**Kick-off: integrated servo motor**

Our customers build small labelling, dispensing and laboratory machines. Today they buy a motor, a drive and a controller, and wire them together in a cabinet. They want one servo motor with its amplifier and motion controller inside, bolted on where a bare motor sits now. We expect to sell 10,000 a year.

**Output**
- 48 V DC, 170 W at the shaft, at most 260 W drawn
- 0.28 N m lasting, 0.45 N m peak, 10,400 rpm unloaded
- Position steps of 0.1° or finer
- No holding duty with the power off

**Shaft loads**
- 31 N across, 14.6 mm in front of the mounting face
- 13 N along the axis, either way

**Fit**
- NEMA 23: face 57.2 mm square, four 5.2 mm holes on a 47.15 mm square, pilot 38.02 x 1.6 mm
- Mounting screw heads up to 8.5 mm across, behind the face
- Plain shaft, 6.345 mm across, 20.6 mm long
- Room behind the face: 65 mm deep, 57.2 mm one way and 88 mm the other, connectors included but not the cables' plugs
- Existing cable sets: a 7W2 combination D-sub for power and a 15-pin D-sub for signals, with 4-40 posts 33.32 mm apart
- Mass: 450 g, because many units ride on moving axes

**Surroundings**
- Dry, clean rooms, 0 to 85 °C
- Lasting torque is needed in full at 25 °C and may fall above that
- The machine's plate takes the heat, at about 1.5 K/W to the room
- The machine provides fuse and stop button, and its supply absorbs braking energy

**Cost**
Works cost of 150 euros at most, with tooling spread over three years. Customers compare us with a separate motor and drive, so there is no room for a premium.

Processes and suppliers are open. Please come back with a layout, the load cases and an honest list of what falls short.

# The design

Sizes are in mm. z runs along the shaft from the rear face; the mounting face is at z = 58.4.

**1. What the ratings demand**

170 W at 0.28 N m is 607 rad/s, or 5,800 rpm. The side load acts at z = 73. With bearing centres at z = 19 and 54.6, the front bearing carries 31 × 54 / 35.6 = 47 N and the rear one 16 N. The other hard case is heat, since motor and amplifier share one plate.

**2. Electronics beside the motor, not behind it**

Boards, connectors and their cover need 12.6 from the first board's face to the cover's face. Behind the motor, they would make the body 58.4 + 12.6 = 71 long, against 65 allowed. In a box on one side they leave the length at 58.4 and use the wider direction: 78.3 over the connector posts. The box also puts the power transistors closer to the flange, which is the way out for heat.

**3. The rotor sits on the output shaft**

A 3:1 gearhead would cut the motor's torque, but 10,400 rpm at the output would then mean 31,200 rpm at the rotor. The motor can give the torque directly, so there is no gearing. No holding duty is asked, so there is no brake.

**4. Torque without cogging**

- The stator has six slots and a stack of 44 sheets of 0.35, 15.4 long, with a 28.4 bore. Each tooth carries 80 turns of 0.475 wire.
- The rotor is a four-pole neodymium ring on a steel core. It is 27.4 across its glass-fibre band, which leaves a gap of 0.5.
- The winding is estimated at 4.45 V per 1,000 rpm and 0.52 ohm between phases. At 10,400 rpm that is 46.3 V, just under the supply.
- With warm magnets, rated torque takes an estimated 7.1 A. In proportion, the 12 A limit gives 0.28 × 12 / 7.1 = 0.47 N m.
- Six slots and four poles cog every 30°, so the poles are skewed by 30°. Skewing the slots would shift them 14.2 × 0.52 = 7.4 around the bore, and straight moulded liners would no longer go in.
- Mean hoop stress in the spinning ring is only about 1.3 MPa (7,500 kg/m³ × 13.3² m²/s²). The band is there to keep chips of brittle magnet out of the gap.

**5. Getting the rotor in, and holding it without play**

The rotor is wider than a bearing seat, so one end must open. Seating the rear bearing in the rear cap would save a piece, but then opening the cap would release the rotor. A separate carrier holds the bearing, and the cap stays a plain cover.

Both bearings are 607, 7 x 19 x 6. The front one sits between a lip in the housing and a circlip. The rear one slides in its carrier, pushed forward by a wave washer of about 38 N, 0.3 thick. Over the tolerances this force is estimated at 19 to 58 N. A washer of 0.25 could fall to 19 × (0.25 / 0.3)³ = 11 N, less than the inward thrust of 13 N. The shaft's highest nominal bending stress is where it narrows to 6.345: 31 × 14.9 / 25.1 mm³ = 18 MPa.

**6. Knowing the angle**

A film disc with 1,000 lines gives 4,000 counts, or 0.09° each. At top speed it sends 173 kHz, and the read head takes 300 kHz. The disc sits behind the rear bearing, where it can be reached with the cap off. Three Hall switches give the coarse angle for starting. The magnet overhangs the stack by 3.6 toward them. They stand 15° off the slot centres, because they read the rear ends of the skewed poles.

**7. Current and heat between motor and box**

- Rigid pins join the stator's Hall board to the power board through a window in the housing. Loose wires would have to be threaded and soldered by hand. Three pins a phase carry 15.6 A, against the 12 A limit and the 14.4 A trip.
- Five thin leads from the read head pass through the rear cap's space to a plug on the power board. No cable runs outside.
- The bridge sits over a silicone pad, 25 x 12.5, squeezed from 2 to 1.6. Its resistance is 0.0016 / (3 × 0.00031) = 1.7 K/W.
- The control board plugs on top. Near its end the cover rises from 7.3 to 10.9, which leaves 13.1 above the open part of the power board for capacitors.

**8. A body that meets the price**

The housing could be milled from bar. That block would weigh about 530 g (66 × 57 × 52, aluminium) for a part of some 140 g. At 10,000 a year and 150 euros, die casting wins. Housing, cap, cover and carrier are all A380 castings.

Grooves on three sides thin the housing toward a barrel 55 across. Hollow corners let the mounting screws' heads in. Machining is kept to the bores, pilot, joint faces and holes. The same reasoning gives one insulator mould for both ends of the stator, and one screw, M2.5 x 8, in all 18 places.

**Making**

- Housing: die-cast with four slides, coated, then turned, milled, drilled and tapped. The flange's underside slopes so that the slides draw.
- Cap and cover: die-cast with cored screw holes, tumbled and coated; walls of 1.5. The cover is still to be printed with a hot-surface sign.
- Bearing carrier: die-cast; register and bearing seat turned in one chucking, then the read head's pads milled.
- Laminations: progressive die, varnish-coated M270-35A.
- Slot insulators: moulded PPS-GF40, for the hot winding.
- Shaft: stainless 303, turned, with all fitting diameters ground in one holding.
- Rotor core and encoder hub: turned from free-cutting steel and 6061.
- Boards: four-layer FR4, with parts good for at least 100 °C. The Hall sensors are of the 150 °C grade and common FR4 bears about 130 °C, but the coil ends beside them reach up to 155 °C. How far the winding's limit must come down for both has to be worked out.
- Bought: bearings, magnet, disc, read head, connectors, pins, clips and screws.

**Assembly and service**

1. Bond the stack, fit insulators and posts, wind the coils and slide on the Hall board.
2. Heat the housing to 180 °C. Its bore grows by about 0.17, so the stator, 0.08 oversize, drops in. Seat the Hall board and solder it to the posts.
3. Fit front bearing, shim and circlip from the rear.
4. Build and balance the rotor, then press it into the front bearing with retaining compound.
5. Screw on the carrier with its shim and wave washer.
6. Fit hub, disc and read head together. The set screw lies 2.5 behind the housing's rear face, so a key reaches it from the side.
7. Fit thermal pad, power board and encoder lead, then the rear cap.
8. Plug on the control board in view, then fit cover and jack posts.

The encoder, power board and control board can be replaced. The stator and its Hall board can't, so a burnt winding means a new housing.

**Check against the brief**

- 0.28 N m lasting at 25 °C: missed by this sum, still to be tested, and the weakest point. The hot winding loses 7.1² × 0.52 × 1.5 = 39 W. If all of it went through the plate, the plate would reach 84 °C, before iron and amplifier losses are added, and the bridge is limited to 85 °C. We rely on the skin, cables and shaft to shed some. The stack must grow into the free 65 − 58.4 = 6.6, with fewer turns of thicker wire, which adds mass. All losses together have to be worked out to stay well below (85 − 25) / 1.5 = 40 W, since the bridge runs hotter than the plate.
- Burns: a plate or motor near 84 °C injures a hand, so the machine needs a vented guard over both. It can't come with the motor, which already fills the 57.2 allowed one way, and the plate differs from machine to machine. The manual must therefore require the machine's builder to fit it before the motor runs, and the cover must carry a hot-surface sign. The guard needs room beyond the 57.2, and on a moving axis it may add mass: can the machines take it? The heat test is to be done with such a guard in place.
- 0.45 N m peak: to be tested; 0.47 calculated.
- 170 W from 260 W: to be tested. Output and winding loss make 209 W, which leaves 51 W for the rest.
- 10,400 rpm: to be tested; 1.7 V is left for losses.
- 0.1° steps: met, 0.09°.
- 31 N across: met. 47 N is about 2% of a 607's dynamic rating. The shaft's 18 MPa, even tripled for the sharp step, is under a quarter of 303's fatigue limit of about 240 MPa.
- 13 N along the axis: outward, the housing's lip takes it; inward, not shown yet. The minimum preload is 19 N. With the shaft up the rotor's own weight adds about 1 N to the thrust, and the longer stack would add about 4 × 6.6 = 26 g to the rotor, or 0.3 N: 14.3 N in all. The skewed poles add a thrust that comes with the torque, up to about 0.47 × 0.52 / 0.0154 = 16 N at the 12 A limit, while the magnet's overhang pulls the rotor forward. Both have to be worked out, and a stiffer washer chosen if they use up the preload.
- Room: met, 57.2 by 78.3 and 58.4 deep, or at most 65 with the longer stack.
- NEMA 23 face, shaft and both connectors: met, with 57.2 square, four 5.2 holes on a 47.15 square, pilot 38.02 x 1.6, shaft 6.345 x 20.6, and a 7W2 and a 15-pin D-sub with 4-40 posts 33.32 apart.
- Screw heads of 8.5: met; the tightest hollow takes 9.
- 450 g: missed. The pieces add up to about 520 g, mostly housing and wound stator. The boards' transistors, capacitors and other small parts aren't in the model and come on top. No cheap change saves 70 g, half the housing, and the longer stack adds up to 90 g, at about 14 g per mm: can the moving axes carry 610 g and those parts, once weighed?
- 0 to 85 °C: missed at the top for useful work. The controller cuts the lasting torque as the room warms, to nothing at 85 °C. The boards' parts, the read head and the film disc are good for 100 °C, so the bridge limit can rise. How far it can, with disc and read head so near the winding, and what torque this gives, has to be worked out.
- Dry rooms: met. There are no seals, so it must not go anywhere wet or dusty.
- Cost: not costed. The castings, the shared insulator and the single screw serve it.

One more risk is the stator's grip. With everything at 110 °C, the aluminium outgrows the steel by about 0.044, which leaves 0.036 of the nominal 0.08. At the loose end of both tolerances nothing is left, unless the stator runs hotter than the housing, as it does under load. So the stack must also be pinned to the housing against turning, and then pass a hot torque test.

**Too hot to release**

The model that follows still has the short stack, the 85 °C bridge limit and the 155 °C winding limit, and lacks the stator's pin and the hot-surface sign. Release waits until all these are put right, the open sums and tests above are done, the cost is known and the buyer has answered on mass and on the guard.

design.py (build123d, millimetres) builds the pieces and their assembly, and ends with product, the parts list, where each made piece names the folder of its shop programs. Its other words: bodies: what moves as one, the first standing still; joins: how the copies of a body hold; joints: a tree, each at 0 in the pose drawn; flexible: thin and springy; cables: drawn only; order: each copy with the way it comes from, and how far; show: about six seconds of the product at work; in_place: wound, tied or threaded where it sits; carries: the load of its use; yearly: how many are made in a year; spec: the ratings, loads, sizes and flows of such a product; drives: what moves each axis; tools: tool points with their payload; tolerances: datums, sizes and fits that matter, by piece. Part 1 of 2:

FILE: design.py
"""Integrated brushless servo motor, NEMA 23, 48 V, 170 W, with its amplifier and controller in a side box."""
import math
from functools import cache

from build123d import *


# ---- Outside. z is measured from the rear face; the side box lies toward -x.
FRAME = 57.2  # NEMA 23 flange
HALF = FRAME / 2
LENGTH = 58.4
FLANGE_R = 5
FLANGE_Z = LENGTH - 5.6  # underside of the flange
MOUNT_SQUARE, MOUNT_D, MOUNT_CHAMFER = 47.15, 5.2, 0.3  # NEMA 23 holes
PILOT_D, PILOT_H = 38.02, 1.6  # NEMA 23 pilot
SHAFT_D, SHAFT_TIP = 6.345, LENGTH + 20.6  # NEMA 23 shaft, 1/4 inch
OPENING_D = 9.7
CAP_H = 7.8
BOX_X, BOX_TOP, BOX_R = -37.6, 55.5, 1
BOX_BLEND = 0.8  # between the box's top and the flange
BOX_SEAM, COVER_SEAM = 0.4, 0.3  # the broken edges on both sides of the cover's joint
BARREL_R = 27.5
BAND = 18  # half the grooved band between two corner hollows
HOLLOW_DRAFT = 0.3  # by which a hollow's wall leans in
HOLLOW_FLANK = 21.6
CHANNEL_FLANK, CHANNEL_FLOOR = 21, 18.6  # the two hollows beside the box
HOUSING_CREASE_R, CAP_CREASE_R = 1, 3.5  # in the middle of their floor
POST_R = 1.8
GROOVE_W, GROOVE_PITCH, GROOVE_COUNT = 4, 7.6, 4
GROOVE_Z, GROOVE_STEP_Z, GROOVE_DEPTH = 9.2, 18.5, 1
GROOVED_SIDES = (0, 90, 180)
EDGE_R = 0.4
CAP_R = 1.5
COVER_LOW, COVER_HIGH, COVER_STEP = 7.3, 10.9, 37.7
COVER_R, COVER_SIDE_R = 2.2, 1.2
COVER_TOP, COVER_TOP_DRAFT = BOX_TOP - 0.3, 3
COMBO_Z = 8.9  # the 7W2 connector
SIGNAL_Z = COMBO_Z + 20.3  # the 15-pin connector
POST_AF, POST_H = 4.8, 4.8

# ---- Die castings
STOCK = 0.4  # left on cast faces that are machined
WALL = 1.5  # cap and cover
DRAFT_OUT, DRAFT_IN = 1.5, 2.5  # degrees
MOTOR_WALL = 2  # behind the flange, and between stator and box
BOX_WALL, BOX_FLOOR_X, BOX_CEILING = 1.8, -30.7, BOX_TOP - 2
WINDOW_W, WINDOW_Z = 22, 24.6  # passes the motor pins into the box
PAD_W, PAD_H, PAD_Z, PAD_T = 25, 12.5, 31.2, 2  # thermal pad under all six transistors of the bridge and their vias
LUG_REACH, LUG_LEAD, LUG_T, LUG_PLAY = 3.2, 1.2, 2, 0.3  # the cover's lugs steer it into its place on the box

# ---- Screws: one size throughout
SCREW_D, SCREW_L, SCREW_PITCH = 2.5, 8, 0.45  # ISO 4762
HEAD_D, HEAD_H, KEY_AF = 4.5, 2.5, 2
TAP_DRILL, CLEAR_D, COUNTERBORE_D = 2.05, 2.9, 5.1
GRIP = 3.2  # under the heads in cap and cover
TAP_DEPTH, DRILL_DEPTH = 6.2, 7.2
BOARD_TAP_DEPTH, BOARD_DRILL_DEPTH = 7.2, 8.2
COVER_TAP_DEPTH, COVER_DRILL_DEPTH = 5.6, 6.5
SCREW_FAR, SCREW_NEAR = 24.2, 13.4  # the eight holes in the housing's rear face
CARRIER_SCREWS = [(i * SCREW_FAR, j * SCREW_NEAR) for i in (-1, 1) for j in (-1, 1)]
CAP_SCREWS = [(y, x) for x, y in CARRIER_SCREWS]
COVER_SCREW_Y, COVER_SCREW_Z = 24.3, (12.4, 49.4)
COVER_SCREWS = [(i * COVER_SCREW_Y, z) for z in COVER_SCREW_Z for i in (-1, 1)]
BOARD_SCREWS = [(i * 14.3, z) for z in (20, 39.8) for i in (-1, 1)]

# ---- Stator: six slots, 80 turns of 0.475 wire a tooth, opposite coils in parallel
STATOR_SEAT_D, STATOR_D, STATOR_BORE = 50, 50.08, 28.4  # a shrink fit that is still tight with the housing at 110 C
SHEET_T, SHEETS, STACK_TOP = 0.35, 44, LENGTH - 13
STACK = SHEETS * SHEET_T  # gauged to +-0.2 with its varnish, by a sheet more or less
STACK_Z = STACK_TOP - STACK
SLOTS, TOOTH_W, SLOT_OPENING, SHOE_BACK, YOKE_R = 6, 6.2, 2.6, 15, 22.1
LINER_T, LINER_L, LINER_DRAFT, BOND = 1, STACK / 2 - 0.1, 0.5, 0.03
PLATE_T, PLATE_R, INSULATOR_BORE_R = 1, 23.8, 14.5
FENCE_H, FENCE_R, NEEDLE_GAP, SENSOR_GAP = 6.2, 22.8, 3.8, 4.6  # walls that keep the coil ends
OUTER_FENCE_H = 5.6  # clears the motor pins' soldered ends, also on a long stack
TOOTH_ANGLES = [360 / SLOTS * (k + 0.5) for k in range(SLOTS)]
WIRE_D, COIL_END, COIL_GAP = 0.475, 4.8, 1.2
TERMINAL_D, TERMINAL_L, TERMINAL_R, TERMINAL_PITCH = 1, 9, 22.4, 3  # two posts behind each tooth take its coil's start and finish
TERMINALS = [(TERMINAL_R, side * TERMINAL_PITCH / 2) for side in (-1, 1)]
TERMINAL_BOSS_W, TERMINAL_BOSS_H, WRAP_ROOM, WRAP_TURNS = 2.65, 4.2, 7, 3
BEAD_D, BEAD_R, BEAD_ANGLE, BEAD_PITCH = 1.1, 18.6, 240, 1.5  # a thermistor, bedded in heat-conducting paste between two coils

# ---- Rotor: a ring with four poles, skewed along the stack so that it doesn't cog, and straight where it overhangs
MAGNET_D, MAGNET_BORE, MAGNET_L, BAND_T = 27, 22, 19, 0.2
MAGNET_Z = STACK_TOP - MAGNET_L  # it overhangs the stack toward the Hall sensors
SKEW = 30  # degrees; seen from the flange, the poles' rear ends lie counter-clockwise of their front ends
LAND_D, LAND_L = MAGNET_BORE - 0.04, 2.5  # two lands centre the ring, with just the play that the core's growth with heat takes
CORE_D, CORE_L = MAGNET_BORE - 0.2, STACK + 1  # between the lands lies elastic adhesive
CORE_BORE, CORE_RIM_D, CORE_RIM = 9, 24.5, 1
CORE_POCKET_D, CORE_POCKET_L, RIM_POCKET_D = 14, 8.4, 18  # a pocket in each end takes the balancing putty
CORE_Z = STACK_TOP - CORE_L

# ---- Bearings and shaft
BEARING_BORE, BEARING_D, BEARING_W = 7, 19, 6  # 607
BALL_D, BALL_CIRCLE_R = 3.2, (BEARING_BORE + BEARING_D) / 4
FRONT_BEARING_Z, REAR_BEARING_Z = LENGTH - 6.8, 16
LIP_Z = FRONT_BEARING_Z + BEARING_W
RELIEF_D, RELIEF_H = 15, 0.5  # clears the inner ring
SHIM_BORE, SHIM_T = 13, 0.2  # DIN 988
CLIP_T, CLIP_GROOVE_D, CLIP_GROOVE_W = 1, 20, 1.1  # DIN 472
CLIP_Z = FRONT_BEARING_Z - SHIM_T - CLIP_T
CLIP_GROOVE_Z = CLIP_Z - 0.06  # the clip still snaps in behind the widest bearing and shim
BOSS_Z, BOSS_R = CLIP_Z - 1.6, 11.8
# The wave washer is 1.8 high when free. Tolerances and the bearings' end play make its room 0.6 to 1.4, and its force 58 to 19 N.
WAVE_D, WAVE_BORE, WAVE_T, WAVE_H = 18.6, 15.3, 0.3, 0.8  # as fitted
JOURNAL_D, COLLAR_D, CORE_SEAT_D = BEARING_BORE, 10.4, CORE_BORE + 0.01
KNURL_L = 4  # the seat's ground half centres the core; a straight knurl on the half next to the collar carries the torque
NECK_D, TAIL_NECK_D, TAIL_D, TAIL_FLAT = 8.8, 6.8, 4.99, 2
TAIL_Z, HUB_TOP, FLAT_TOP = 3, 8.8, 7.2
LEAD_IN = 0.4  # chamfers at fits

# ---- Bearing carrier
REGISTER_D, REGISTER_TOP = 50.3, 24
CARRIER_D, CARRIER_RIM_R = REGISTER_D - 0.04, 23.4
CARRIER_FLOOR, CARRIER_TOP, CARRIER_HOLE_D = 12.5, 14, 12
EAR_T, EAR_R = 2.5, 2.4
REAR_SEAT_D = BEARING_D + 0.01  # the outer ring slides
REAR_SEAT_Z = REAR_BEARING_Z - WAVE_H - SHIM_T
REAR_BOSS_TOP = REAR_BEARING_Z + BEARING_W + 0.5

# ---- Encoder
HUB_D, HUB_BORE, HUB_FLANGE_D, HUB_FLANGE_T = 10, 5, 14, 1
SET_SCREW_L, SET_SCREW_Z = 3, 5.3
DISC_D, DISC_T = 25.4, 0.18
DISC_Z = HUB_TOP - HUB_FLANGE_T - DISC_T
READER_NEAR, READER_FAR, READER_W, READER_H = 9, 17.8, 12, 8.8
READER_Z, READER_X, READER_PAD_W = 12.2, 13.5, 5.4  # the read head sits on a milled pad, on the side of the box
READER_SCREW_Y, READER_PEG_Y, PEG_D, PEG_HOLE, PEG_L = 10.4, 6.2, 1.94, 2, 1.4  # two pegs place it, two screws hold it
READER_SCREWS, READER_PEGS = ([(i * READER_X, j * y) for i in (-1, 1) for j in (-1, 1)] for y in (READER_SCREW_Y, READER_PEG_Y))  # the carrier fits either way round
LEAD_Z, LEAD_Y, LEAD_PITCH, LEAD_D, LEADS = 5.2, 5, 1.25, 0.7, 5  # encoder lead and its socket
LEAD_OFFSETS = [LEAD_PITCH * (k - (LEADS - 1) / 2) for k in range(LEADS)]
LEAD_SOCKET_H, LEAD_PLUG_H, LEAD_HOLE = 4.2, 5.7, 0.5

# ---- Boards. Across a board x runs along the product's y, and y along the product's z.
POWER_X, POWER_T = -32.3, 1.6  # the face that lies on the housing
BOARD_GAP, CONTROL_T, HALL_T = 4.3, 1.2, 1.6
CONTROL_X = POWER_X - POWER_T - BOARD_GAP - CONTROL_T  # the face that carries the connectors
BOARD_NARROW, BOARD_WIDE, BOARD_FOOT, WING_FOOT = 20, 26, 2.4, 17
POWER_WING_TOP, POWER_TOP, CONTROL_TOP = 45.6, 52.4, 40.6
LINK_PITCH, LINK_PINS, LINK_PIN, LINK_HOLE, LINK_BAR = 2, 10, 0.5, 0.8, 1.5  # board to board
LINK_SOCKET_H, LEAF_T = 2.2, 0.15
LINKS = [(-23.2, 28.4), (23.2, 28.4)]
HALL_TOP = CAP_H + 15  # the Hall board stops on four milled seats in the housing, so the stack's length doesn't move the motor pins
HALL_Z = HALL_TOP - HALL_T
HALL_SEAT_D, HALL_SEAT_R, HALL_PLAY = 6, 23.3, 0.1  # its ears run down to them in four flutes, which clock it and the stator
HALL_SEATS = [(i * HALL_SEAT_R / math.sqrt(2), j * HALL_SEAT_R / math.sqrt(2)) for i, j in ((1, 1), (-1, 1), (-1, -1), (1, -1))]
HALL_R, HALL_BORE_R, TONGUE_X, TONGUE_W = 24.6, 14.2, -27.2, 20.4
HALL_ANGLES = [slot + SKEW / 2 for slot in (120, 180, 240)]  # the sensors read the poles' rear ends, half the skew from the mean pole
HALL_LEAD_R, HALL_LEAD_PITCH = 15.3, 1.27
HALL_LEAD_HOLE, TERMINAL_HOLE, BEAD_HOLE = 0.7, TERMINAL_D + 0.4, 0.5
MOTOR_PITCH, MOTOR_PINS, MOTOR_PIN, MOTOR_HOLE = 2.54, 8, 0.64, 1  # two rows of eight rigid pins, three to a phase
MOTOR_HEADER_X, MOTOR_BAR, MOTOR_SOCKET_H = -24.6, 1.5, 4.6
MOTOR_PINS_Z = HALL_Z - MOTOR_PITCH
BOARD_HOLE, TAIL = 3.1, 0.8  # screw holes, which let the power board find the motor pins; how far soldered ends stand out

# ---- D-sub connectors, shell size A (IEC 60807)
DSUB_POSTS, DSUB_FLANGE, DSUB_FLANGE_T, DSUB_FOOT = 33.32, (39.1, 12.5), 0.8, 1.6
DSUB_FEMALE, DSUB_MALE, DSUB_SHELL_H, DSUB_SHELL_T = (24.66, 7.9), (26.05, 9.16), 5.9, 0.4
DSUB_PITCH, DSUB_ROWS, DSUB_POWER_PITCH = 2.77, 2.84, 13.72
DSUB_H = CONTROL_X - (BOX_X - COVER_LOW + WALL)  # from the board to the flange's face
UNC_D, UNC_PITCH, POST_STUD, POST_DEPTH = 2.85, 0.635, 4.8, 4  # 4-40 UNC
DSUB_ROOM, FLOAT = 0.85, 0.4  # the cut-outs pass a male shell, wherever the links have put the control board
DSUB_HOLE, DSUB_POWER_HOLE, DSUB_LOCK_HOLE = 1, 2.6, 3.2
DSUB_LOCKS = [(-DSUB_POSTS / 2, 0), (DSUB_POSTS / 2, 0)]
SIGNAL_PINS = [(DSUB_PITCH * (k - (n - 1) / 2), y) for n, y in ((8, DSUB_ROWS / 2), (7, -DSUB_ROWS / 2)) for k in range(n)]
COMBO_PINS = [(DSUB_PITCH * (k - (n - 1) / 2), y) for n, y in ((2, DSUB_ROWS / 2), (3, -DSUB_ROWS / 2)) for k in range(n)]
COMBO_POWER = [(-DSUB_POWER_PITCH / 2, 0), (DSUB_POWER_PITCH / 2, 0)]
JACK_POSTS = [(x, z) for z in (COMBO_Z, SIGNAL_Z) for x, _ in DSUB_LOCKS]
LAMPS = [(x, (COMBO_Z + SIGNAL_Z) / 2) for x, _ in DSUB_LOCKS]
LAMP_D, LAMP_PITCH, LAMP_HOLE = 3, 2.54, 0.9

UP = (Align.CENTER, Align.CENTER, Align.MIN)
DOWN = (Align.CENTER, Align.CENTER, Align.MAX)


def lean(depth, degrees):
    return depth * math.tan(math.radians(degrees))


def outward(x):
    """The plane at x that looks out of the side box."""
    return Plane(origin=(x, 0, 0), x_dir=(0, -1, 0), z_dir=(-1, 0, 0))


def inward(x):
    """The plane at x that looks into the side box."""
    return Plane(origin=(x, 0, 0), x_dir=(0, 1, 0), z_dir=(1, 0, 0))


def rearward(z):
    """The plane at z that looks toward the rear cap."""
    return Plane(origin=(0, 0, z), x_dir=(1, 0, 0), z_dir=(0, 0, -1))


def rounded(corners):
    """A polygon through corners (x, y) or (x, y, radius)."""
    with BuildSketch() as shape:
        Polygon(*[corner[:2] for corner in corners], align=None)
        for x, y, *radius in corners:
            if any(radius):
                fillet(shape.vertices().sort_by_distance((x, y, 0))[0], radius[0])
    return shape.sketch


def both_sides_of_x(corners):
    return corners + [(x, -y, *radius) for x, y, *radius in reversed(corners)]


def both_sides_of_y(corners):
    return corners + [(-x, y, *radius) for x, y, *radius in reversed(corners)]


def turned(corners):
    """A body of revolution about z through corners (r, z) or (r, z, radius)."""
    with BuildPart() as body:
        revolve(Plane.XZ * rounded(corners), Axis.Z)
    return body.part


def pin_grid(pitch, count):
    """Two rows of pins, along y."""
    return [(i * pitch / 2, pitch * (k - (count - 1) / 2)) for k in range(count) for i in (-1, 1)]


def drill_point(depth):
    """A tapped hole with its mouth at z = 0: the tap drill's part, down to its point."""
    return turned([(0, 0), (0, -depth - TAP_DRILL / 2 / math.tan(math.radians(70))), (TAP_DRILL / 2, -depth), (TAP_DRILL / 2, 0)])


def tapped_hole(tap_depth, drill_depth):
    with BuildPart() as hole:
        add(drill_point(drill_depth))
        Cylinder(SCREW_D / 2, tap_depth, align=DOWN)
    return hole.part


def cored_counterbore(height):
    """A cast screw hole from a joint face at z = 0, with a counterbore from GRIP up."""
    return turned([(0, 0), (CLEAR_D / 2 + lean(GRIP, DRAFT_IN), 0), (CLEAR_D / 2, GRIP), (COUNTERBORE_D / 2, GRIP),
                   (COUNTERBORE_D / 2 + lean(height - GRIP, DRAFT_OUT), height), (0, height)])


# ======================================================================== Castings
def body_outline(box_end, crease_r):
    """The section that housing and rear cap share: a square with hollowed corners, running on into the box."""
    flank, far = BAND + HOLLOW_DRAFT, MOUNT_SQUARE - BAND
    return rounded(both_sides_of_x([
        (HALF, BAND, POST_R), (HOLLOW_FLANK, flank, 4), (flank, HOLLOW_FLANK, 4), (BAND, HALF, POST_R),
        (-BAND, HALF, POST_R), (-flank, CHANNEL_FLANK, 2.5), (-MOUNT_SQUARE / 2, CHANNEL_FLOOR, crease_r),
        (HOLLOW_DRAFT - far, CHANNEL_FLANK, 2.5), (-far, HALF, POST_R), (box_end, HALF)]))


def flange_plate():
    """Flange and box top. The underside rises outward, so that the slides draw."""
    end, top, sag = BOX_X - STOCK, LENGTH + STOCK, lean(HALF, DRAFT_OUT)
    with BuildPart() as plate:
        extrude(Plane.XY.offset(FLANGE_Z - sag) * rounded(both_sides_of_x([(HALF, HALF, FLANGE_R), (end, HALF)])), amount=top)
        extrude(Plane.YZ * rounded([(-HALF, FLANGE_Z), (0, FLANGE_Z - sag), (HALF, FLANGE_Z), (HALF, BOX_TOP - BOX_R - 0.3), (-HALF, BOX_TOP - BOX_R - 0.3)]),
                amount=FRAME, both=True, mode=Mode.INTERSECT)
        extrude(Plane.XZ * rounded([(0, FLANGE_Z - sag), (FRAME, FLANGE_Z - sag), (FRAME, FLANGE_Z + sag)]), amount=FRAME, both=True, mode=Mode.SUBTRACT)
        fillet([e for e in plate.edges() if abs(e.center().Z - FLANGE_Z) < 0.1 and e.center().X > end + 1], EDGE_R)
        level = BOX_TOP - BOX_R - 0.3
        with BuildSketch(Plane.XY.offset(level)):
            RectangleRounded(FRAME, FRAME, FLANGE_R)
        extrude(amount=top - level)
        with BuildPart() as roof:
            extrude(Plane.XZ * rounded([(end, level), (-BAND, level), (-BAND, BOX_TOP + lean(HALF - BAND, 1)), (end, BOX_TOP + lean(end + HALF, 1))]), amount=HALF, both=True)
            fillet(roof.faces().sort_by(Axis.Z)[-1].edges().filter_by(Axis.Y, reverse=True), BOX_R)
            side = HALF - BOX_R - BOX_BLEND - 0.1  # the blend runs out in the flange's corners
            extrude(Plane.XY.offset(level) * rounded(both_sides_of_x([(-BAND, side), (-HALF, side, FLANGE_R + side - HALF)])), amount=top - level)
            fillet([edge for edge in roof.edges(Select.NEW) if edge.center().X < -BAND - 1 and edge.center().Z > level], BOX_BLEND)
    return plate.part


def groove_cut(x):
    """A groove in the -y side: shallow at the rear, and down to the round barrel further forward."""
    floor = GROOVE_DEPTH - HALF
    with BuildPart() as cut:
        with BuildSketch(Plane(origin=(x, -HALF, (GROOVE_Z + FLANGE_Z) / 2), x_dir=(-1, 0, 0), z_dir=(0, 1, 0))):
            RectangleRounded(GROOVE_W, FLANGE_Z - GROOVE_Z, 0.9)
        extrude(amount=6, taper=3)
        Cylinder(BARREL_R, LENGTH, align=UP, mode=Mode.SUBTRACT)
        extrude(Plane.YZ * rounded([(floor, 0), (0, 0), (0, GROOVE_STEP_Z + lean(-floor, 3)), (floor, GROOVE_STEP_Z, 0.4)]), amount=HALF, both=True, mode=Mode.SUBTRACT)
        step = [edge for edge in cut.edges() if edge.bounding_box().size.X > GROOVE_W - 1 and abs(edge.center().Z - GROOVE_STEP_Z) < 4]
        fillet([edge for edge in cut.edges() if edge.bounding_box().min.Y > 0.1 - HALF and edge not in step], 0.5)
    return cut.part


@cache
def grooves():
    """The four grooves of one side."""
    with BuildPart() as cut:
        for k in range(GROOVE_COUNT // 2):
            add(groove_cut(-GROOVE_PITCH * (k + 0.5)))
        mirror(about=Plane.YZ)
    return cut.part


@cache
def motor_room():
    """What the core leaves in the housing, with stock in the bores. The inside is"""
    mouth, seat = REGISTER_D / 2 - 0.25, BEARING_D / 2 - 0.3
    rear, shoulder, boss, lip = CAP_H - STOCK, STACK_TOP - STOCK, BOSS_Z - STOCK, LIP_Z - STOCK
    front_r, front, pilot = mouth - lean(shoulder - rear, 1), LENGTH - MOTOR_WALL, LENGTH + PILOT_H - MOTOR_WALL
    return turned([(0, rear), (mouth, rear), (front_r, shoulder), (front_r - lean(front - shoulder, DRAFT_IN), front, 1),
                   (PILOT_D / 2 - 1, front, 1), (PILOT_D / 2 - 1 - PILOT_H, pilot, 1), (BOSS_R + lean(pilot - boss, DRAFT_IN), pilot, 1),
                   (BOSS_R, boss), (seat, boss), (seat - lean(lip - boss, DRAFT_IN), lip, 0.8), (0, lip)])


def coring(outline, depth):
    """A pocket in the box's floor, down to the wall round the stator or to a depth. It is"""
    floor = BOX_FLOOR_X + depth
    with BuildSketch() as barrel:
        Circle(STATOR_SEAT_D / 2 + MOTOR_WALL)
        Rectangle(-2 * floor, FRAME)
        fillet([v for v in barrel.vertices() if abs(v.X - floor) < 0.01 and abs(v.Y) < BAND], 4)
    with BuildPart() as pocket:
        extrude(inward(BOX_FLOOR_X) * outline, amount=depth + 0.2, taper=3, dir=(1, 0, 0))
        extrude(barrel.sketch, amount=LENGTH, mode=Mode.SUBTRACT)
        fillet([edge for edge in pocket.edges() if edge.bounding_box().min.X > BOX_FLOOR_X + 0.1], 0.5)
    return pocket.part


@cache
def box_room():
    """What the slide leaves in the side box: the pocket for the power board and the window to the motor. All"""
    side, top, boss, below = HALF - BOX_WALL, BOX_CEILING, 2.8, CAP_H - 3
    low, high = COVER_SCREW_Z
    inner, neck = COVER_SCREW_Y - boss, CHANNEL_FLOOR - 1.4
    with BuildPart() as room:
        extrude(inward(BOX_X - STOCK) * rounded(both_sides_of_y([
            (inner, below), (inner, low + boss, 2), (side, low + boss, 1.3), (side, high - boss, 1.3), (inner, high - boss, 2), (inner, top, 1.3)])),
            amount=BOX_FLOOR_X - BOX_X + STOCK, taper=DRAFT_IN)
        fillet(room.faces().sort_by(Axis.X)[-1].edges(), 0.8)
        with BuildPart(mode=Mode.SUBTRACT):  # bosses for the power board
            with Locations(inward(POWER_X - STOCK)):
                with Locations(*BOARD_SCREWS):
                    Cone(2.6, 2.8, 3, align=UP)
        (y, first), (_, second) = BOARD_SCREWS[1::2]
        tab, edge = boss + 0.1, y - boss - 0.1
        seat_side, seat_top = PAD_W / 2 + 0.4, PAD_Z + PAD_H / 2 + 0.4  # the thermal pad's seat stays between the pockets
        add(coring(rounded(both_sides_of_y([(edge, seat_top, 1.2), (edge, second + tab, 2.6), (neck, second + tab, 1.2), (neck, top - 1, 1.2)])), 7))
        for y in (-neck, seat_side):
            add(coring(rounded([(y + u, z, 1.2) for u, z in (
                (0, first + tab), (neck - seat_side, first + tab), (neck - seat_side, second - tab), (0, second - tab))]), 7))
        add(coring(rounded(both_sides_of_y([(neck, below, 1.2), (neck, first - tab, 1.2)])), 3.6))  # shallower over the carrier's screws
        extrude(inward(BOX_FLOOR_X) * rounded(both_sides_of_y([(WINDOW_W / 2, below), (WINDOW_W / 2, WINDOW_Z, 0.8)])), amount=9, taper=DRAFT_IN)
    return room.part


@cache
def housing_skin():
    """The casting's outside, with stock on the faces that are machined."""
    rear = CAP_H - STOCK
    with BuildPart() as casting:
        extrude(Plane.XY.offset(rear) * body_outline(BOX_X - STOCK, HOUSING_CREASE_R), amount=FLANGE_Z + 1 - rear)
        add(flange_plate())
        chamfer([edge for edge in casting.faces().sort_by(Axis.X)[0].edges() if edge.center().Z > CAP_H], STOCK + BOX_SEAM)
        with Locations((0, 0, LENGTH + STOCK)):
            Cone(PILOT_D / 2 + STOCK + 0.1, PILOT_D / 2 + STOCK, PILOT_H - STOCK, align=UP)
        for turn in GROOVED_SIDES:
            add(grooves().rotate(Axis.Z, turn), mode=Mode.SUBTRACT)
        mouths = [wire for face in casting.faces().filter_by(GeomType.PLANE) for wire in face.inner_wires() if wire.bounding_box().size.Z > LENGTH / 2]
        fillet([edge for wire in mouths for edge in wire.edges()], EDGE_R)
    return casting.part


def housing_bores():
    """Register, stator seat, bearing seat with its circlip groove, and shaft opening, as (r, z) from the rear. The seats are"""
    register, stator, seat, opening, top = REGISTER_D / 2, STATOR_SEAT_D / 2, BEARING_D / 2, OPENING_D / 2, LENGTH + PILOT_H
    return [(register + LEAD_IN, CAP_H), (register, CAP_H + LEAD_IN), (register, REGISTER_TOP), (stator, REGISTER_TOP + 0.6), (stator, STACK_TOP),
            (BOSS_R + 1, STACK_TOP), (BOSS_R + 1, BOSS_Z), (seat + LEAD_IN, BOSS_Z), (seat, BOSS_Z + LEAD_IN),
            (seat, CLIP_GROOVE_Z), (CLIP_GROOVE_D / 2, CLIP_GROOVE_Z), (CLIP_GROOVE_D / 2, CLIP_GROOVE_Z + CLIP_GROOVE_W), (seat, CLIP_GROOVE_Z + CLIP_GROOVE_W),
            (seat, LIP_Z), (RELIEF_D / 2, LIP_Z), (RELIEF_D / 2, LIP_Z + RELIEF_H), (opening, LIP_Z + RELIEF_H), (opening, top)]


def make_housing():
    top, pilot = LENGTH + PILOT_H, PILOT_D / 2
    with BuildPart() as housing:
        add(housing_skin())
        add(motor_room(), mode=Mode.SUBTRACT)
        add(box_room(), mode=Mode.SUBTRACT)
        split(bisect_by=Plane.XY.offset(CAP_H), keep=Keep.TOP)
        split(bisect_by=inward(BOX_X), keep=Keep.TOP)
        add(turned([(FRAME, LENGTH), (FRAME, top), (pilot - 0.2, top), (pilot, top - 0.2), (pilot, LENGTH)]), mode=Mode.SUBTRACT)
        add(turned([(0, CAP_H), *housing_bores(), (0, top)]), mode=Mode.SUBTRACT)
        with Locations((0, 0, LENGTH)):
            with GridLocations(MOUNT_SQUARE, MOUNT_SQUARE, 2, 2):
                CounterSinkHole(MOUNT_D / 2, MOUNT_D / 2 + MOUNT_CHAMFER, LENGTH - FLANGE_Z + 1, 90)
        with Locations(rearward(CAP_H)):
            with Locations(*CARRIER_SCREWS, *CAP_SCREWS):
                add(tapped_hole(TAP_DEPTH, DRILL_DEPTH), mode=Mode.SUBTRACT)
            with Locations(*HALL_SEATS):
                CounterSinkHole(HALL_SEAT_D / 2, HALL_SEAT_D / 2 + LEAD_IN, HALL_TOP - CAP_H, 90)
        with Locations(outward(BOX_X)):
            with Locations(*COVER_SCREWS):
                add(tapped_hole(COVER_TAP_DEPTH, COVER_DRILL_DEPTH), mode=Mode.SUBTRACT)
        with Locations(outward(POWER_X)):
            with Locations(*BOARD_SCREWS):
                Cylinder(3, 1, align=UP, mode=Mode.SUBTRACT)
                add(tapped_hole(BOARD_TAP_DEPTH, BOARD_DRILL_DEPTH), mode=Mode.SUBTRACT)
    return housing.part


@cache
def cap_room():
    """The inside of the rear cap, between four screw bosses and open toward the box. It is"""
    side, band, boss = HALF - WALL, BAND - WALL, COUNTERBORE_D / 2 + 1.3
    far, flank, floor = MOUNT_SQUARE - BAND + WALL, CHANNEL_FLANK - 1, CHANNEL_FLOOR - WALL
    near, foot = SCREW_NEAR - boss, SCREW_FAR - boss
    with BuildPart() as room:
        extrude(rearward(CAP_H) * rounded(both_sides_of_x([
            (side, band + 0.1, 1.2), (HOLLOW_FLANK - 0.6, band + 0.3, 4), (band + 1, foot, 2), (near, foot, 3), (near, side, 1.2),
            (-near, side, 1.2), (-near, foot, 3), (-band, foot, 2), (-MOUNT_SQUARE / 2, floor, 4),
            (HOLLOW_DRAFT - far, flank, 3), (-far, side, 1.2), (BOX_X - 7, side, 1.2)])), amount=CAP_H - WALL, taper=DRAFT_IN)
        fillet(room.faces().sort_by(Axis.Z)[0].edges(), 0.8)
    return room.part


def make_rear_cap():
    end = BOX_X - 5
    with BuildPart() as cap:
        extrude(rearward(CAP_H) * body_outline(end, CAP_CREASE_R), amount=CAP_H, taper=DRAFT_OUT)
        fillet([edge for edge in cap.faces().sort_by(Axis.Z)[0].edges() if edge.center().X > end + 1], CAP_R)
        add(cap_room(), mode=Mode.SUBTRACT)
        extrude(Plane.XZ * rounded([(BOX_X, CAP_H), (BOX_X + lean(CAP_H, 1), 0), (end - 1, 0), (end - 1, CAP_H)]), amount=FRAME, both=True, mode=Mode.SUBTRACT)
        with Locations(rearward(CAP_H)):
            with Locations(*CAP_SCREWS):
                add(cored_counterbore(CAP_H), mode=Mode.SUBTRACT)
        with PolarLocations(0, 4, start_angle=45):
            add(cap_spigot())
    return cap.part


def cap_spigot():
    """One of the four lugs that centre the cap in the carrier's rim"""
    outer, top = CARRIER_RIM_R - 0.25, CAP_H + 2
    with BuildPart() as lug:
        add(turned([(outer - 1.7, 1), (outer + lean(CAP_H - 1, DRAFT_OUT), 1), (outer - 0.04, top - LEAD_IN), (outer - LEAD_IN, top), (outer - 1.3, top)]))
        extrude(Plane.YZ * rounded(both_sides_of_y([(2.9, 1), (2.5, top)])), amount=HALF, dir=(1, 0, 0), mode=Mode.INTERSECT)
    return lug.part


def dee(size, grow=0):
    """The outline of a D-sub shell, with its wide side up."""
    width, height, radius = size[0] + 2 * grow, size[1] + 2 * grow, 2.6 + grow
    wide = width / 2 - radius + radius / math.tan(math.radians(40))
    return rounded(both_sides_of_y([(wide - lean(height, 10), -height / 2, radius), (wide, height / 2, radius)]))


def cover_block(inset, draft, edge_r, side_r):
    """The side cover's outside, or with an inset its inside. It lies on z = 0, with y along the shaft."""
    top, low, high, step = COVER_TOP - inset, COVER_LOW - inset, COVER_HIGH - inset, COVER_STEP + inset
    with BuildPart() as block:
        extrude(Plane.YZ * rounded([(inset, 0), (top, 0), (top - lean(high, COVER_TOP_DRAFT), high, edge_r), (step + 0.5, high, side_r + 0.1),
                                    (step - 0.5, low, 1.2), (inset + lean(low, draft), low, edge_r)]), amount=HALF, both=True)
        extrude(Plane.XZ * rounded(both_sides_of_y([(HALF - inset, 0), (HALF - inset - lean(COVER_HIGH, draft), COVER_HIGH)])), amount=FRAME, both=True, mode=Mode.INTERSECT)
        fillet([e for e in block.edges() if abs(e.center().X) > HALF / 2 and e.center().Z > 0.1], side_r)
    return block.part


@cache
def cover_room():
    """The inside of the side cover, between its four screw bosses. It is"""
    boss = COUNTERBORE_D / 2 + 1.2
    inner, (low, high) = COVER_SCREW_Y - boss, COVER_SCREW_Z
    with BuildPart() as room:
        add(cover_block(WALL, 2, 0.55, 0.5))
        with BuildPart(mode=Mode.SUBTRACT):
            with BuildSketch():
                for side in (-1, 1):
                    add(rounded([(side * inner, low - boss, 3), (side * FRAME, low - boss), (side * FRAME, low + boss), (side * inner, low + boss, 3)]))
                    add(rounded([(side * inner, high - boss, 3), (side * FRAME, high - boss), (side * FRAME, LENGTH), (side * inner, LENGTH)]))
            extrude(amount=COVER_HIGH, taper=-2)
        fillet([edge for edge in room.edges(Select.NEW) if edge.bounding_box().max.Z > 0.1], 0.5)
    return room.part


def make_side_cover():
    with BuildPart() as cover:
        add(cover_block(0, DRAFT_OUT, COVER_R, COVER_SIDE_R))
        fillet(cover.faces().sort_by(Axis.Z)[0].edges(), COVER_SEAM)
        add(cover_room(), mode=Mode.SUBTRACT)
        for side in (-1, 1):  # six lugs locate it on the box's ceiling and sides and on the cap's floor
            with Locations((side * 17, BOX_CEILING - LUG_PLAY), Location((side * (HALF - BOX_WALL - LUG_PLAY), CONTROL_TOP + 3), -90 * side)):
                add(cover_lug(COVER_HIGH))
            with Locations(Location((side * (BOARD_NARROW + 3), WALL + LUG_PLAY), 180)):
                add(cover_lug(COVER_LOW))
        with BuildSketch(Plane.XY.offset(COVER_LOW - WALL)):
            with Locations((0, COMBO_Z), (0, SIGNAL_Z)):
                add(dee(DSUB_MALE, DSUB_ROOM))
            with Locations(*JACK_POSTS):
                Circle(UNC_D / 2 + FLOAT)
            with Locations(*LAMPS):
                Circle(LAMP_D / 2 + FLOAT)
        extrude(amount=WALL, taper=DRAFT_IN, mode=Mode.SUBTRACT)
        with Locations(*COVER_SCREWS):
            add(cored_counterbore(COVER_HIGH), mode=Mode.SUBTRACT)
    return cover.part


def cover_lug(height):
    """A rib on the cover's wall, which lies toward +y; its end reaches past the joint into the box."""
    top, straight = height - WALL + 0.2, LUG_REACH - LUG_LEAD
    with BuildPart() as lug:
        extrude(Plane.YZ * rounded([(-LUG_T, -LUG_REACH), (-LUG_LEAD, -LUG_REACH), (-lean(straight, DRAFT_IN), -straight), (0, 0), (1, 0), (0.6, top),
                                    (-LUG_T - lean(LUG_REACH + top, 2), top)]), amount=2, both=True)
        extrude(Plane.XZ * rounded(both_sides_of_y([(1.1, -LUG_REACH), (1.1 + lean(LUG_REACH + top, 2), top)])), amount=3, both=True, mode=Mode.INTERSECT)
    return lug.part


def carrier_bosses():
    """What stands on the carrier's floor for the read head's screws. It is"""
    with BuildPart() as bosses:
        with Locations(*[(x, y, CARRIER_TOP - 0.5) for x, y in READER_SCREWS]):
            Cone(2.7, 2.5, READER_Z + SCREW_L - GRIP - CARRIER_TOP + 0.5, align=UP)
    return bosses.part


@cache
def carrier_room():
    """The carrier's inside, from the parting at its rim up to the bearing seat's floor."""
    rim, hole = CAP_H + STOCK, CARRIER_HOLE_D / 2
    return turned([(0, rim), (CARRIER_RIM_R, rim), (CARRIER_RIM_R - lean(CARRIER_FLOOR - rim, DRAFT_IN), CARRIER_FLOOR, 0.8),
                   (hole + 0.15, CARRIER_FLOOR), (hole, REAR_SEAT_Z + STOCK), (0, REAR_SEAT_Z + STOCK)])


@cache
def carrier_casting():
    """A dish with a boss for the rear bearing and four ears. The carrier is"""
    rim, outer, seat, top, floor = CAP_H + STOCK, CARRIER_D / 2 + 0.3, BEARING_D / 2 - 0.3, REAR_BOSS_TOP + STOCK, REAR_SEAT_Z + STOCK
    reach, boss = math.hypot(SCREW_FAR, SCREW_NEAR), BEARING_D / 2 + 2
    with BuildPart() as casting:
        add(turned([(0, rim), (outer + lean(CARRIER_TOP - rim, DRAFT_OUT), rim), (outer, CARRIER_TOP), (boss + lean(top - CARRIER_TOP, DRAFT_OUT), CARRIER_TOP, 1),
                    (boss, top), (seat, top), (seat - lean(top - floor, DRAFT_IN), floor, 0.6), (0, floor)]))
        add(carrier_room(), mode=Mode.SUBTRACT)
        add(carrier_bosses())
        with BuildSketch(rearward(CARRIER_FLOOR)):  # the read head's pads
            with GridLocations(2 * READER_X, 0, 2, 1):
                SlotCenterToCenter(2 * READER_SCREW_Y, READER_PAD_W, rotation=90)
        extrude(amount=CARRIER_FLOOR - READER_Z + STOCK, taper=DRAFT_IN)
        ear = rounded(both_sides_of_x([(reach + EAR_R + 0.1, EAR_R + 0.1, EAR_R), (CARRIER_RIM_R + 0.1, EAR_R + 0.1, 0.5)]))
        for x, y in CARRIER_SCREWS:
            extrude(rearward(rim) * ear.rotate(Axis.Z, math.degrees(math.atan2(y, x))), amount=EAR_T + STOCK, taper=DRAFT_IN)
    return casting.part


def make_bearing_carrier():
    register, seat, top = CARRIER_D / 2, REAR_SEAT_D / 2, REAR_BOSS_TOP
    with BuildPart() as carrier:
        add(carrier_casting())
        add(turned([(FRAME, CAP_H), (FRAME, CARRIER_TOP), (register - LEAD_IN, CARRIER_TOP), (register, CARRIER_TOP - LEAD_IN), (register, CAP_H)]), mode=Mode.SUBTRACT)
        add(turned([(0, REAR_SEAT_Z), (seat, REAR_SEAT_Z), (seat, top - LEAD_IN), (seat + LEAD_IN, top), (HALF, top), (HALF, top + 1), (0, top + 1)]), mode=Mode.SUBTRACT)
        with Locations(*CARRIER_SCREWS):
            Cylinder(CLEAR_D / 2, CAP_H, align=UP, mode=Mode.SUBTRACT)
        Cylinder(CARRIER_RIM_R - 2, READER_Z, align=UP, mode=Mode.SUBTRACT)
        with Locations(*READER_SCREWS):
            Cylinder(SCREW_D / 2, top, align=UP, mode=Mode.SUBTRACT)
        with Locations(*READER_PEGS):
            Cylinder(PEG_HOLE / 2, top, align=UP, mode=Mode.SUBTRACT)
    return carrier.part


# ======================================================================== Stator
def slots(inset):
    """The six slots behind their openings, drawn in by inset."""
    with BuildSketch() as shape:
        Circle(YOKE_R - inset)
        RegularPolygon(SHOE_BACK + inset, SLOTS, major_radius=False, rotation=180 / SLOTS, mode=Mode.SUBTRACT)
        with PolarLocations(YOKE_R, SLOTS, start_angle=180 / SLOTS):
            Rectangle(YOKE_R, TOOTH_W + 2 * inset, mode=Mode.SUBTRACT)
        fillet(shape.vertices(), 0.5)
    return shape.sketch


def make_stator_lamination():
    with BuildPart() as sheet:
        with BuildSketch():
            Circle(STATOR_D / 2)
            Circle(STATOR_BORE / 2, mode=Mode.SUBTRACT)
            add(slots(0), mode=Mode.SUBTRACT)
            with PolarLocations(SHOE_BACK - 0.5, SLOTS):
                Rectangle(2, SLOT_OPENING, mode=Mode.SUBTRACT)
        extrude(amount=SHEET_T)
    return sheet.part


def winding_room(inset):
    """The ring that the coil ends lie in, between the inner and the outer fence."""
    back, side = SHOE_BACK + inset, TOOTH_W / 2 + inset
    with BuildSketch() as inner:
        RegularPolygon(back, SLOTS, major_radius=False, rotation=180 / SLOTS)
        RegularPolygon((back - side / 2) / math.cos(math.pi / SLOTS), SLOTS, major_radius=False, mode=Mode.INTERSECT)
    with BuildSketch() as room:
        Circle(YOKE_R - inset)
        add(inner.sketch, mode=Mode.SUBTRACT)
    return room.sketch


@cache
def lined_slots():
    """The room for the wire inside the liners, from the insulator's plate down."""
    with BuildPart() as room:
        for face in slots(LINER_T).faces():
            extrude(rearward(PLATE_T) * face, amount=PLATE_T + LINER_L, taper=LINER_DRAFT)
    return room.part


def make_slot_insulator():
    """An end plate with half of each slot's liner below it, and above it fences for the coil ends and bosses for their posts. It is"""
    with BuildPart() as insulator:
        Cylinder(PLATE_R, PLATE_T, align=UP)
        for face in slots(BOND).faces():
            extrude(rearward(0) * face, amount=LINER_L, taper=LINER_DRAFT)
        add(lined_slots(), mode=Mode.SUBTRACT)
        spread, fence = lean(OUTER_FENCE_H, 1), YOKE_R - LINER_T + 0.1
        add(turned([(fence, PLATE_T), (FENCE_R, PLATE_T), (FENCE_R - spread, OUTER_FENCE_H), (fence + spread, OUTER_FENCE_H)]))
        with PolarLocations(0, SLOTS, start_angle=180 / SLOTS):
            add(wrap_room(), mode=Mode.SUBTRACT)
        with BuildSketch(Plane.XY.offset(PLATE_T)):
            with PolarLocations(TERMINAL_R, SLOTS, start_angle=180 / SLOTS):
                SlotCenterToCenter(TERMINAL_PITCH, TERMINAL_BOSS_W, rotation=90)
        extrude(amount=TERMINAL_BOSS_H - PLATE_T, taper=LINER_DRAFT)
        with Locations(*[(*at, PLATE_T) for turn in TOOTH_ANGLES for at in terminal_places(turn)]):
            Cylinder(TERMINAL_D / 2 - 0.02, TERMINAL_BOSS_H, align=UP, mode=Mode.SUBTRACT)
        with BuildSketch(Plane.XY.offset(PLATE_T)):
            Circle(YOKE_R - 2)
            add(winding_room(LINER_T - 0.1), mode=Mode.SUBTRACT)
            Circle(INSULATOR_BORE_R + 0.1, mode=Mode.SUBTRACT)
            with PolarLocations(SHOE_BACK, SLOTS):
                Rectangle(4, NEEDLE_GAP, mode=Mode.SUBTRACT)
            with PolarLocations(SHOE_BACK, SLOTS, start_angle=-SKEW / 2):
                Rectangle(4, SENSOR_GAP, mode=Mode.SUBTRACT)
        extrude(amount=FENCE_H - PLATE_T, taper=1)
        Cylinder(INSULATOR_BORE_R, PLATE_T, align=UP, mode=Mode.SUBTRACT)
        with PolarLocations(0, SLOTS):
            add(liner_opening(), mode=Mode.SUBTRACT)
    return insulator.part


def terminal_places(turn):
    """The two posts of the tooth at this angle."""
    return [polar(r, turn, across) for r, across in TERMINALS]


def wrap_room():
    """A notch in the outer fence, along +x, where the needle goes round the posts."""
    with BuildPart() as notch:
        with BuildSketch(Plane.XY.offset(TERMINAL_BOSS_H)):
            with Locations((TERMINAL_R, 0)):
                Rectangle(5, WRAP_ROOM)
        extrude(amount=FENCE_H - TERMINAL_BOSS_H, taper=-3)
    return notch.part


def liner_opening():
    """The way for the winding needle through liner and plate, along +x. It leans enough for the mould to shut on it."""
    with BuildPart() as way:
        with BuildSketch(Plane.XY.offset(-LINER_L)):
            with Locations((SHOE_BACK + LINER_T / 2, 0)):
                Rectangle(2.8, SLOT_OPENING)
        extrude(amount=LINER_L + PLATE_T, taper=-3)
    return way.part


def make_coil():
    """The wire on one tooth, which lies along +x."""
    half, play = STACK / 2 + PLATE_T, lean(LINER_L + PLATE_T, LINER_DRAFT)
    apex = COIL_GAP / 2 / math.sin(math.pi / SLOTS)
    with BuildPart() as coil:
        with BuildSketch(Plane.XY.offset(-half - COIL_END)) as plan:
            add(winding_room(LINER_T + play).rotate(Axis.Z, 180 / SLOTS))
            add(rounded([(apex, 0), (HALF, -lean(HALF - apex, 180 / SLOTS)), (HALF, lean(HALF - apex, 180 / SLOTS))]), mode=Mode.INTERSECT)
            fillet(plan.vertices().sort_by(Axis.Y)[:2] + plan.vertices().sort_by(Axis.Y)[-2:], 0.8)
        extrude(amount=2 * (half + COIL_END))
        with BuildSketch(Plane.YZ):
            RectangleRounded(20, 2 * (half + COIL_END), 6.5)
            Rectangle(TOOTH_W + 2 * (LINER_T + play + 0.2), 2 * half, mode=Mode.SUBTRACT)
        extrude(amount=HALF, mode=Mode.INTERSECT)
        with BuildSketch(Plane.XY.offset(-STACK / 2 - TERMINAL_BOSS_H - 0.1)):
            with Locations(*TERMINALS):
                Rectangle(3, WIRE_D, align=(Align.MAX, Align.CENTER))
        extrude(amount=-WIRE_D)
        with Locations(*[(x, y, -STACK / 2 - TERMINAL_BOSS_H - 0.1) for x, y in TERMINALS]):
            Cylinder(TERMINAL_D / 2 + WIRE_D, WRAP_TURNS * WIRE_D, align=DOWN)
            Cylinder(TERMINAL_D / 2, WRAP_TURNS * WIRE_D, align=DOWN, mode=Mode.SUBTRACT)
    return coil.part


def make_winding_post():
    with BuildPart() as post:
        Cylinder(TERMINAL_D / 2, TERMINAL_L, align=DOWN)
        chamfer(post.edges().filter_by(GeomType.CIRCLE), 0.3)
    return post.part

# ======================================================================== Rotor
def shaft_profile():
    """(r, z) from the tail to the tip."""
    tail, neck, journal, body, seat, collar, out = (d / 2 for d in (TAIL_D, TAIL_NECK_D, JOURNAL_D, NECK_D, CORE_SEAT_D, COLLAR_D, SHAFT_D))
    shoulder, seat_z, collar_z, step = REAR_BEARING_Z + BEARING_W, CORE_Z + CORE_POCKET_L, STACK_TOP, LIP_Z + 0.5
    return [(tail - LEAD_IN, TAIL_Z), (tail, TAIL_Z + LEAD_IN), (tail, HUB_TOP), (neck - 0.2, HUB_TOP), (neck, HUB_TOP + 0.2), (neck, REAR_BEARING_Z - 0.5),
            (journal, REAR_BEARING_Z), (journal, shoulder), (body, shoulder), (body, seat_z - 0.5), (seat, seat_z), (seat, collar_z), (collar, collar_z),
            (collar, FRONT_BEARING_Z), (journal, FRONT_BEARING_Z), (journal, LIP_Z), (out, step), (out, SHAFT_TIP - LEAD_IN), (out - LEAD_IN, SHAFT_TIP)]


def make_shaft():
    with BuildPart() as shaft:
        add(turned([(0, TAIL_Z), *shaft_profile(), (0, SHAFT_TIP)]))
        with Locations((-TAIL_FLAT, 0, 0)):  # flat for the encoder hub's set screw
            Box(TAIL_D, TAIL_D, FLAT_TOP, align=(Align.MAX, Align.CENTER, Align.MIN), mode=Mode.SUBTRACT)
    return shaft.part


def magnet_seat():
    """(r, z) from the core's rear end to its rim."""
    land, core, ramp = LAND_D / 2, CORE_D / 2, 0.5
    return [(land - LEAD_IN, 0), (land, LEAD_IN), (land, LAND_L), (core, LAND_L + ramp), (core, CORE_L - LAND_L - ramp), (land, CORE_L - LAND_L), (land, CORE_L)]


def make_rotor_core():
    """The magnet's back iron, with two lands that centre the ring and a rim that it stops on. It is"""
    bore, pocket, rim_pocket, rim = (d / 2 for d in (CORE_BORE, CORE_POCKET_D, RIM_POCKET_D, CORE_RIM_D))
    with BuildPart() as part:
        add(turned([(pocket, 0), *magnet_seat(), (rim, CORE_L), (rim, CORE_L + CORE_RIM), (rim_pocket, CORE_L + CORE_RIM), (rim_pocket, CORE_L),
                    (bore + LEAD_IN, CORE_L), (bore, CORE_L - LEAD_IN), (bore, CORE_POCKET_L), (pocket, CORE_POCKET_L)]))
    return part.part


def ring(outside, bore, height):
    with BuildPart() as part:
        Cylinder(outside / 2, height, align=UP)
        Cylinder(bore / 2, height, align=UP, mode=Mode.SUBTRACT)
    return part.part


def make_magnet():
    return ring(MAGNET_D, MAGNET_BORE, MAGNET_L)


def make_magnet_band():
    return ring(MAGNET_D + 2 * BAND_T, MAGNET_D, MAGNET_L)


def make_encoder_hub():
    """Carries the code disc under its flange. It is"""
    hub, bore, top = HUB_D / 2, HUB_BORE / 2, HUB_TOP - TAIL_Z
    with BuildPart() as part:
        add(turned([(bore, 0), (hub - 0.3, 0), (hub, 0.3), (hub, top - HUB_FLANGE_T), (HUB_FLANGE_D / 2, top - HUB_FLANGE_T), (HUB_FLANGE_D / 2, top),
                    (bore + 0.3, top), (bore, top - 0.3)]))
        with Locations(outward(0)):
            with Locations((0, SET_SCREW_Z - TAIL_Z)):
                Cylinder(SCREW_D / 2, HUB_D, align=UP, mode=Mode.SUBTRACT)
    return part.part


def make_code_disc():
    return ring(DISC_D, HUB_D + 0.02, DISC_T)


def make_read_head():
    """A fork with lamp and detector, hanging from z = 0."""
    with BuildPart() as head:
        with BuildSketch():
            with Locations((-(READER_NEAR + READER_FAR) / 2, 0)):
                RectangleRounded(READER_FAR - READER_NEAR, READER_W, 0.8)
        extrude(amount=-READER_H)
        with BuildSketch():
            with Locations((-READER_X, 0)):
                SlotCenterToCenter(2 * READER_SCREW_Y, HEAD_D + 0.1, rotation=90)
            with Locations(*READER_SCREWS[:2]):
                Circle(CLEAR_D / 2, mode=Mode.SUBTRACT)
        extrude(amount=-GRIP)
        with Locations(*READER_PEGS[:2]):
            Cylinder(PEG_D / 2, PEG_L, align=UP)
        chamfer(head.edges().group_by(Axis.Z)[-1], 0.3)
        with Locations((0, 0, DISC_Z + DISC_T / 2 - READER_Z)):
            Box(DISC_D + 1.6, READER_W, 1.7, mode=Mode.SUBTRACT)
    return head.part


# ======================================================================== Standard parts
def make_bearing_inner_ring():
    with BuildPart() as inner:
        add(ring(10.8, BEARING_BORE, BEARING_W))
        chamfer(inner.edges().filter_by(GeomType.CIRCLE).sort_by(SortBy.RADIUS)[:2], 0.3)
        with Locations((0, 0, BEARING_W / 2)):
            Torus(BALL_CIRCLE_R, BALL_D / 2 + 0.01, mode=Mode.SUBTRACT)
    return inner.part


def make_bearing_outer_ring():
    """With both shields and the track of its balls."""
    with BuildPart() as outer:
        add(ring(BEARING_D, 11.2, BEARING_W))
        chamfer(outer.edges().filter_by(GeomType.CIRCLE).sort_by(SortBy.RADIUS)[-2:], 0.3)
        with Locations((0, 0, 0), (0, 0, BEARING_W)):
            Cylinder(8, 0.4, mode=Mode.SUBTRACT)
        with Locations((0, 0, BEARING_W / 2)):
            Torus(BALL_CIRCLE_R, BALL_D / 2)
    return outer.part


def make_shim():
    return ring(BEARING_D - 0.1, SHIM_BORE, SHIM_T)


def make_circlip():
    outer, width, lug, hole, gap = CLIP_GROOVE_D / 2, 2.2, 4.1, 2, 5  # DIN 472, 19 x 1
    reach = outer - lug + hole
    turn = math.asin((gap / 2 + hole) / reach)
    with BuildPart() as clip:
        with BuildSketch() as flat:
            Circle(outer + width)
            with Locations((0, -0.2 * width)):
                Circle(outer - 0.8 * width, mode=Mode.SUBTRACT)
            with Locations(Location((0, 0, 0), math.degrees(turn))):
                with Locations((-gap / 4, -outer)):
                    Rectangle(2 * hole + gap / 2, 2 * lug)
            mirror(about=Plane.YZ)
            Circle(outer, mode=Mode.INTERSECT)
            Rectangle(gap, 2 * outer, align=(Align.CENTER, Align.MAX), mode=Mode.SUBTRACT)
            fillet(flat.vertices(), 0.2 * width)
            with Locations(*[(side * reach * math.sin(turn), -reach * math.cos(turn)) for side in (-1, 1)]):
                Circle(hole / 2, mode=Mode.SUBTRACT)
        extrude(amount=CLIP_T)
    return clip.part


def wave(radius):
    turns, rise = [math.radians(10 * k) for k in range(36)], (WAVE_H - WAVE_T) / 2
    return Edge.make_spline([(radius * math.cos(a), radius * math.sin(a), rise + rise * math.cos(3 * a)) for a in turns], periodic=True)


def make_wave_washer():
    with BuildPart() as washer:
        extrude(Face.make_surface_from_curves(wave(WAVE_BORE / 2), wave(WAVE_D / 2)), amount=WAVE_T, dir=(0, 0, 1))
    return washer.part


def make_screw():
    with BuildPart() as screw:
        Cylinder(HEAD_D / 2, HEAD_H, align=UP)
        Cylinder(SCREW_D / 2, SCREW_L, align=DOWN)
        ends = screw.edges().filter_by(GeomType.CIRCLE).sort_by(Axis.Z)
        chamfer([ends[0], ends[-1]], 0.25)
        with BuildSketch(Plane.XY.offset(HEAD_H)):
            RegularPolygon(KEY_AF / 2, 6, major_radius=False)
        extrude(amount=-1.4, mode=Mode.SUBTRACT)
    return screw.part


def make_set_screw():
    with BuildPart() as screw:
        Cylinder(SCREW_D / 2, SET_SCREW_L, align=DOWN)
        chamfer(screw.edges().sort_by(Axis.Z)[0], 0.3)
        with BuildSketch():
            RegularPolygon(0.65, 6, major_radius=False)
        extrude(amount=-1.2, mode=Mode.SUBTRACT)
    return screw.part


def make_jack_post():
    with BuildPart() as post:
        Cylinder(0.58 * POST_AF, POST_H, align=UP)
        chamfer(post.edges().sort_by(Axis.Z)[-1], 0.4)
        with BuildSketch():
            RegularPolygon(POST_AF / 2, 6, major_radius=False)
        extrude(amount=POST_H, mode=Mode.INTERSECT)
        Cylinder(UNC_D / 2, POST_STUD, align=DOWN)
        with Locations((0, 0, POST_H)):
            Cylinder(UNC_D / 2, POST_DEPTH, align=DOWN, mode=Mode.SUBTRACT)
    return post.part


# ======================================================================== Electric parts
def dsub_shell(size):
    """Stands on the board at z = 0: shell, flange, and two tapped spacers with their soldered board locks."""
    flange_z = DSUB_H - DSUB_FLANGE_T
    with BuildPart() as shell:
        with BuildSketch(Plane.XY.offset(flange_z)):
            RectangleRounded(*DSUB_FLANGE, 1)
        extrude(amount=DSUB_FLANGE_T)
        extrude(Plane.XY.offset(DSUB_FOOT) * dee(size), amount=DSUB_H + DSUB_SHELL_H - DSUB_FOOT, dir=(0, 0, 1))
        extrude(dee(size, -DSUB_SHELL_T), amount=DSUB_H + DSUB_SHELL_H, dir=(0, 0, 1), mode=Mode.SUBTRACT)
        with Locations(*DSUB_LOCKS):
            Cylinder(2.3, flange_z, align=UP)
            Cylinder(DSUB_LOCK_HOLE / 2 - 0.05, CONTROL_T + TAIL, align=DOWN)
            Cylinder(UNC_D / 2, DSUB_H, align=UP, mode=Mode.SUBTRACT)
            Cylinder(DSUB_LOCK_HOLE / 2 - 0.45, CONTROL_T + TAIL, align=DOWN, mode=Mode.SUBTRACT)
    return shell.part


def make_signal_shell():
    return dsub_shell(DSUB_FEMALE)


def make_combo_shell():
    return dsub_shell(DSUB_MALE)


def make_signal_contacts():
    top = DSUB_H + DSUB_SHELL_H - 0.6
    with BuildPart() as contacts:
        with Locations(*SIGNAL_PINS):
            Cylinder(0.8, top, align=UP)
            Cylinder(0.3, CONTROL_T + TAIL, align=DOWN)
        with Locations(*[(x, y, top) for x, y in SIGNAL_PINS]):
            Cylinder(0.5, 4.5, align=DOWN, mode=Mode.SUBTRACT)
    return contacts.part


def make_signal_insulator():
    top = DSUB_H + DSUB_SHELL_H
    with BuildPart() as insulator:
        extrude(dee(DSUB_FEMALE), amount=DSUB_FOOT, dir=(0, 0, 1))
        extrude(dee(DSUB_FEMALE, -DSUB_SHELL_T), amount=top, dir=(0, 0, 1))
        with Locations(*SIGNAL_PINS):
            Cylinder(0.8, top, align=UP, mode=Mode.SUBTRACT)
    return insulator.part


def make_combo_contacts():
    top = DSUB_H + DSUB_SHELL_H - 0.6
    with BuildPart() as contacts:
        for places, pin, tail in ((COMBO_PINS, 1, 0.6), (COMBO_POWER, 3.6, DSUB_POWER_HOLE - 0.3)):
            with Locations(*places):
                add(turned([(0, -CONTROL_T - TAIL), (tail / 2, -CONTROL_T - TAIL), (tail / 2, 0), (pin / 2, 0), (pin / 2, top, 0.35 * pin), (0, top)]))
    return contacts.part


def make_combo_insulator():
    with BuildPart() as insulator:
        extrude(dee(DSUB_MALE), amount=DSUB_FOOT, dir=(0, 0, 1))
        extrude(dee(DSUB_MALE, -DSUB_SHELL_T), amount=DSUB_H, dir=(0, 0, 1))
        add(make_combo_contacts(), mode=Mode.SUBTRACT)
    return insulator.part


def make_status_lamp():
    with BuildPart() as lamp:
        add(turned([(0, 0), (1.9, 0), (1.9, 1), (LAMP_D / 2, 1), (LAMP_D / 2, 5.3, 1.4), (0, 5.3)]))
        with GridLocations(LAMP_PITCH, 0, 2, 1):
            Box(0.5, 0.5, CONTROL_T + TAIL, align=DOWN)
    return lamp.part


def make_hall_sensor():
    """A flat TO-92 on the Hall board at z = 0; its marked face looks toward -x, at the magnet."""
    foot = STACK_Z - PLATE_T - HALL_TOP - 3.4
    with BuildPart() as sensor:
        extrude(Plane.XY.offset(foot) * rounded(both_sides_of_x([(0.5, 2), (-0.3, 2), (-1, 1.3)])), amount=3, dir=(0, 0, 1))
        with Locations((0, 0, foot)):
            with GridLocations(0, HALL_LEAD_PITCH, 1, 3):
                Box(0.4, 0.4, foot + HALL_T + TAIL, align=DOWN)
    return sensor.part
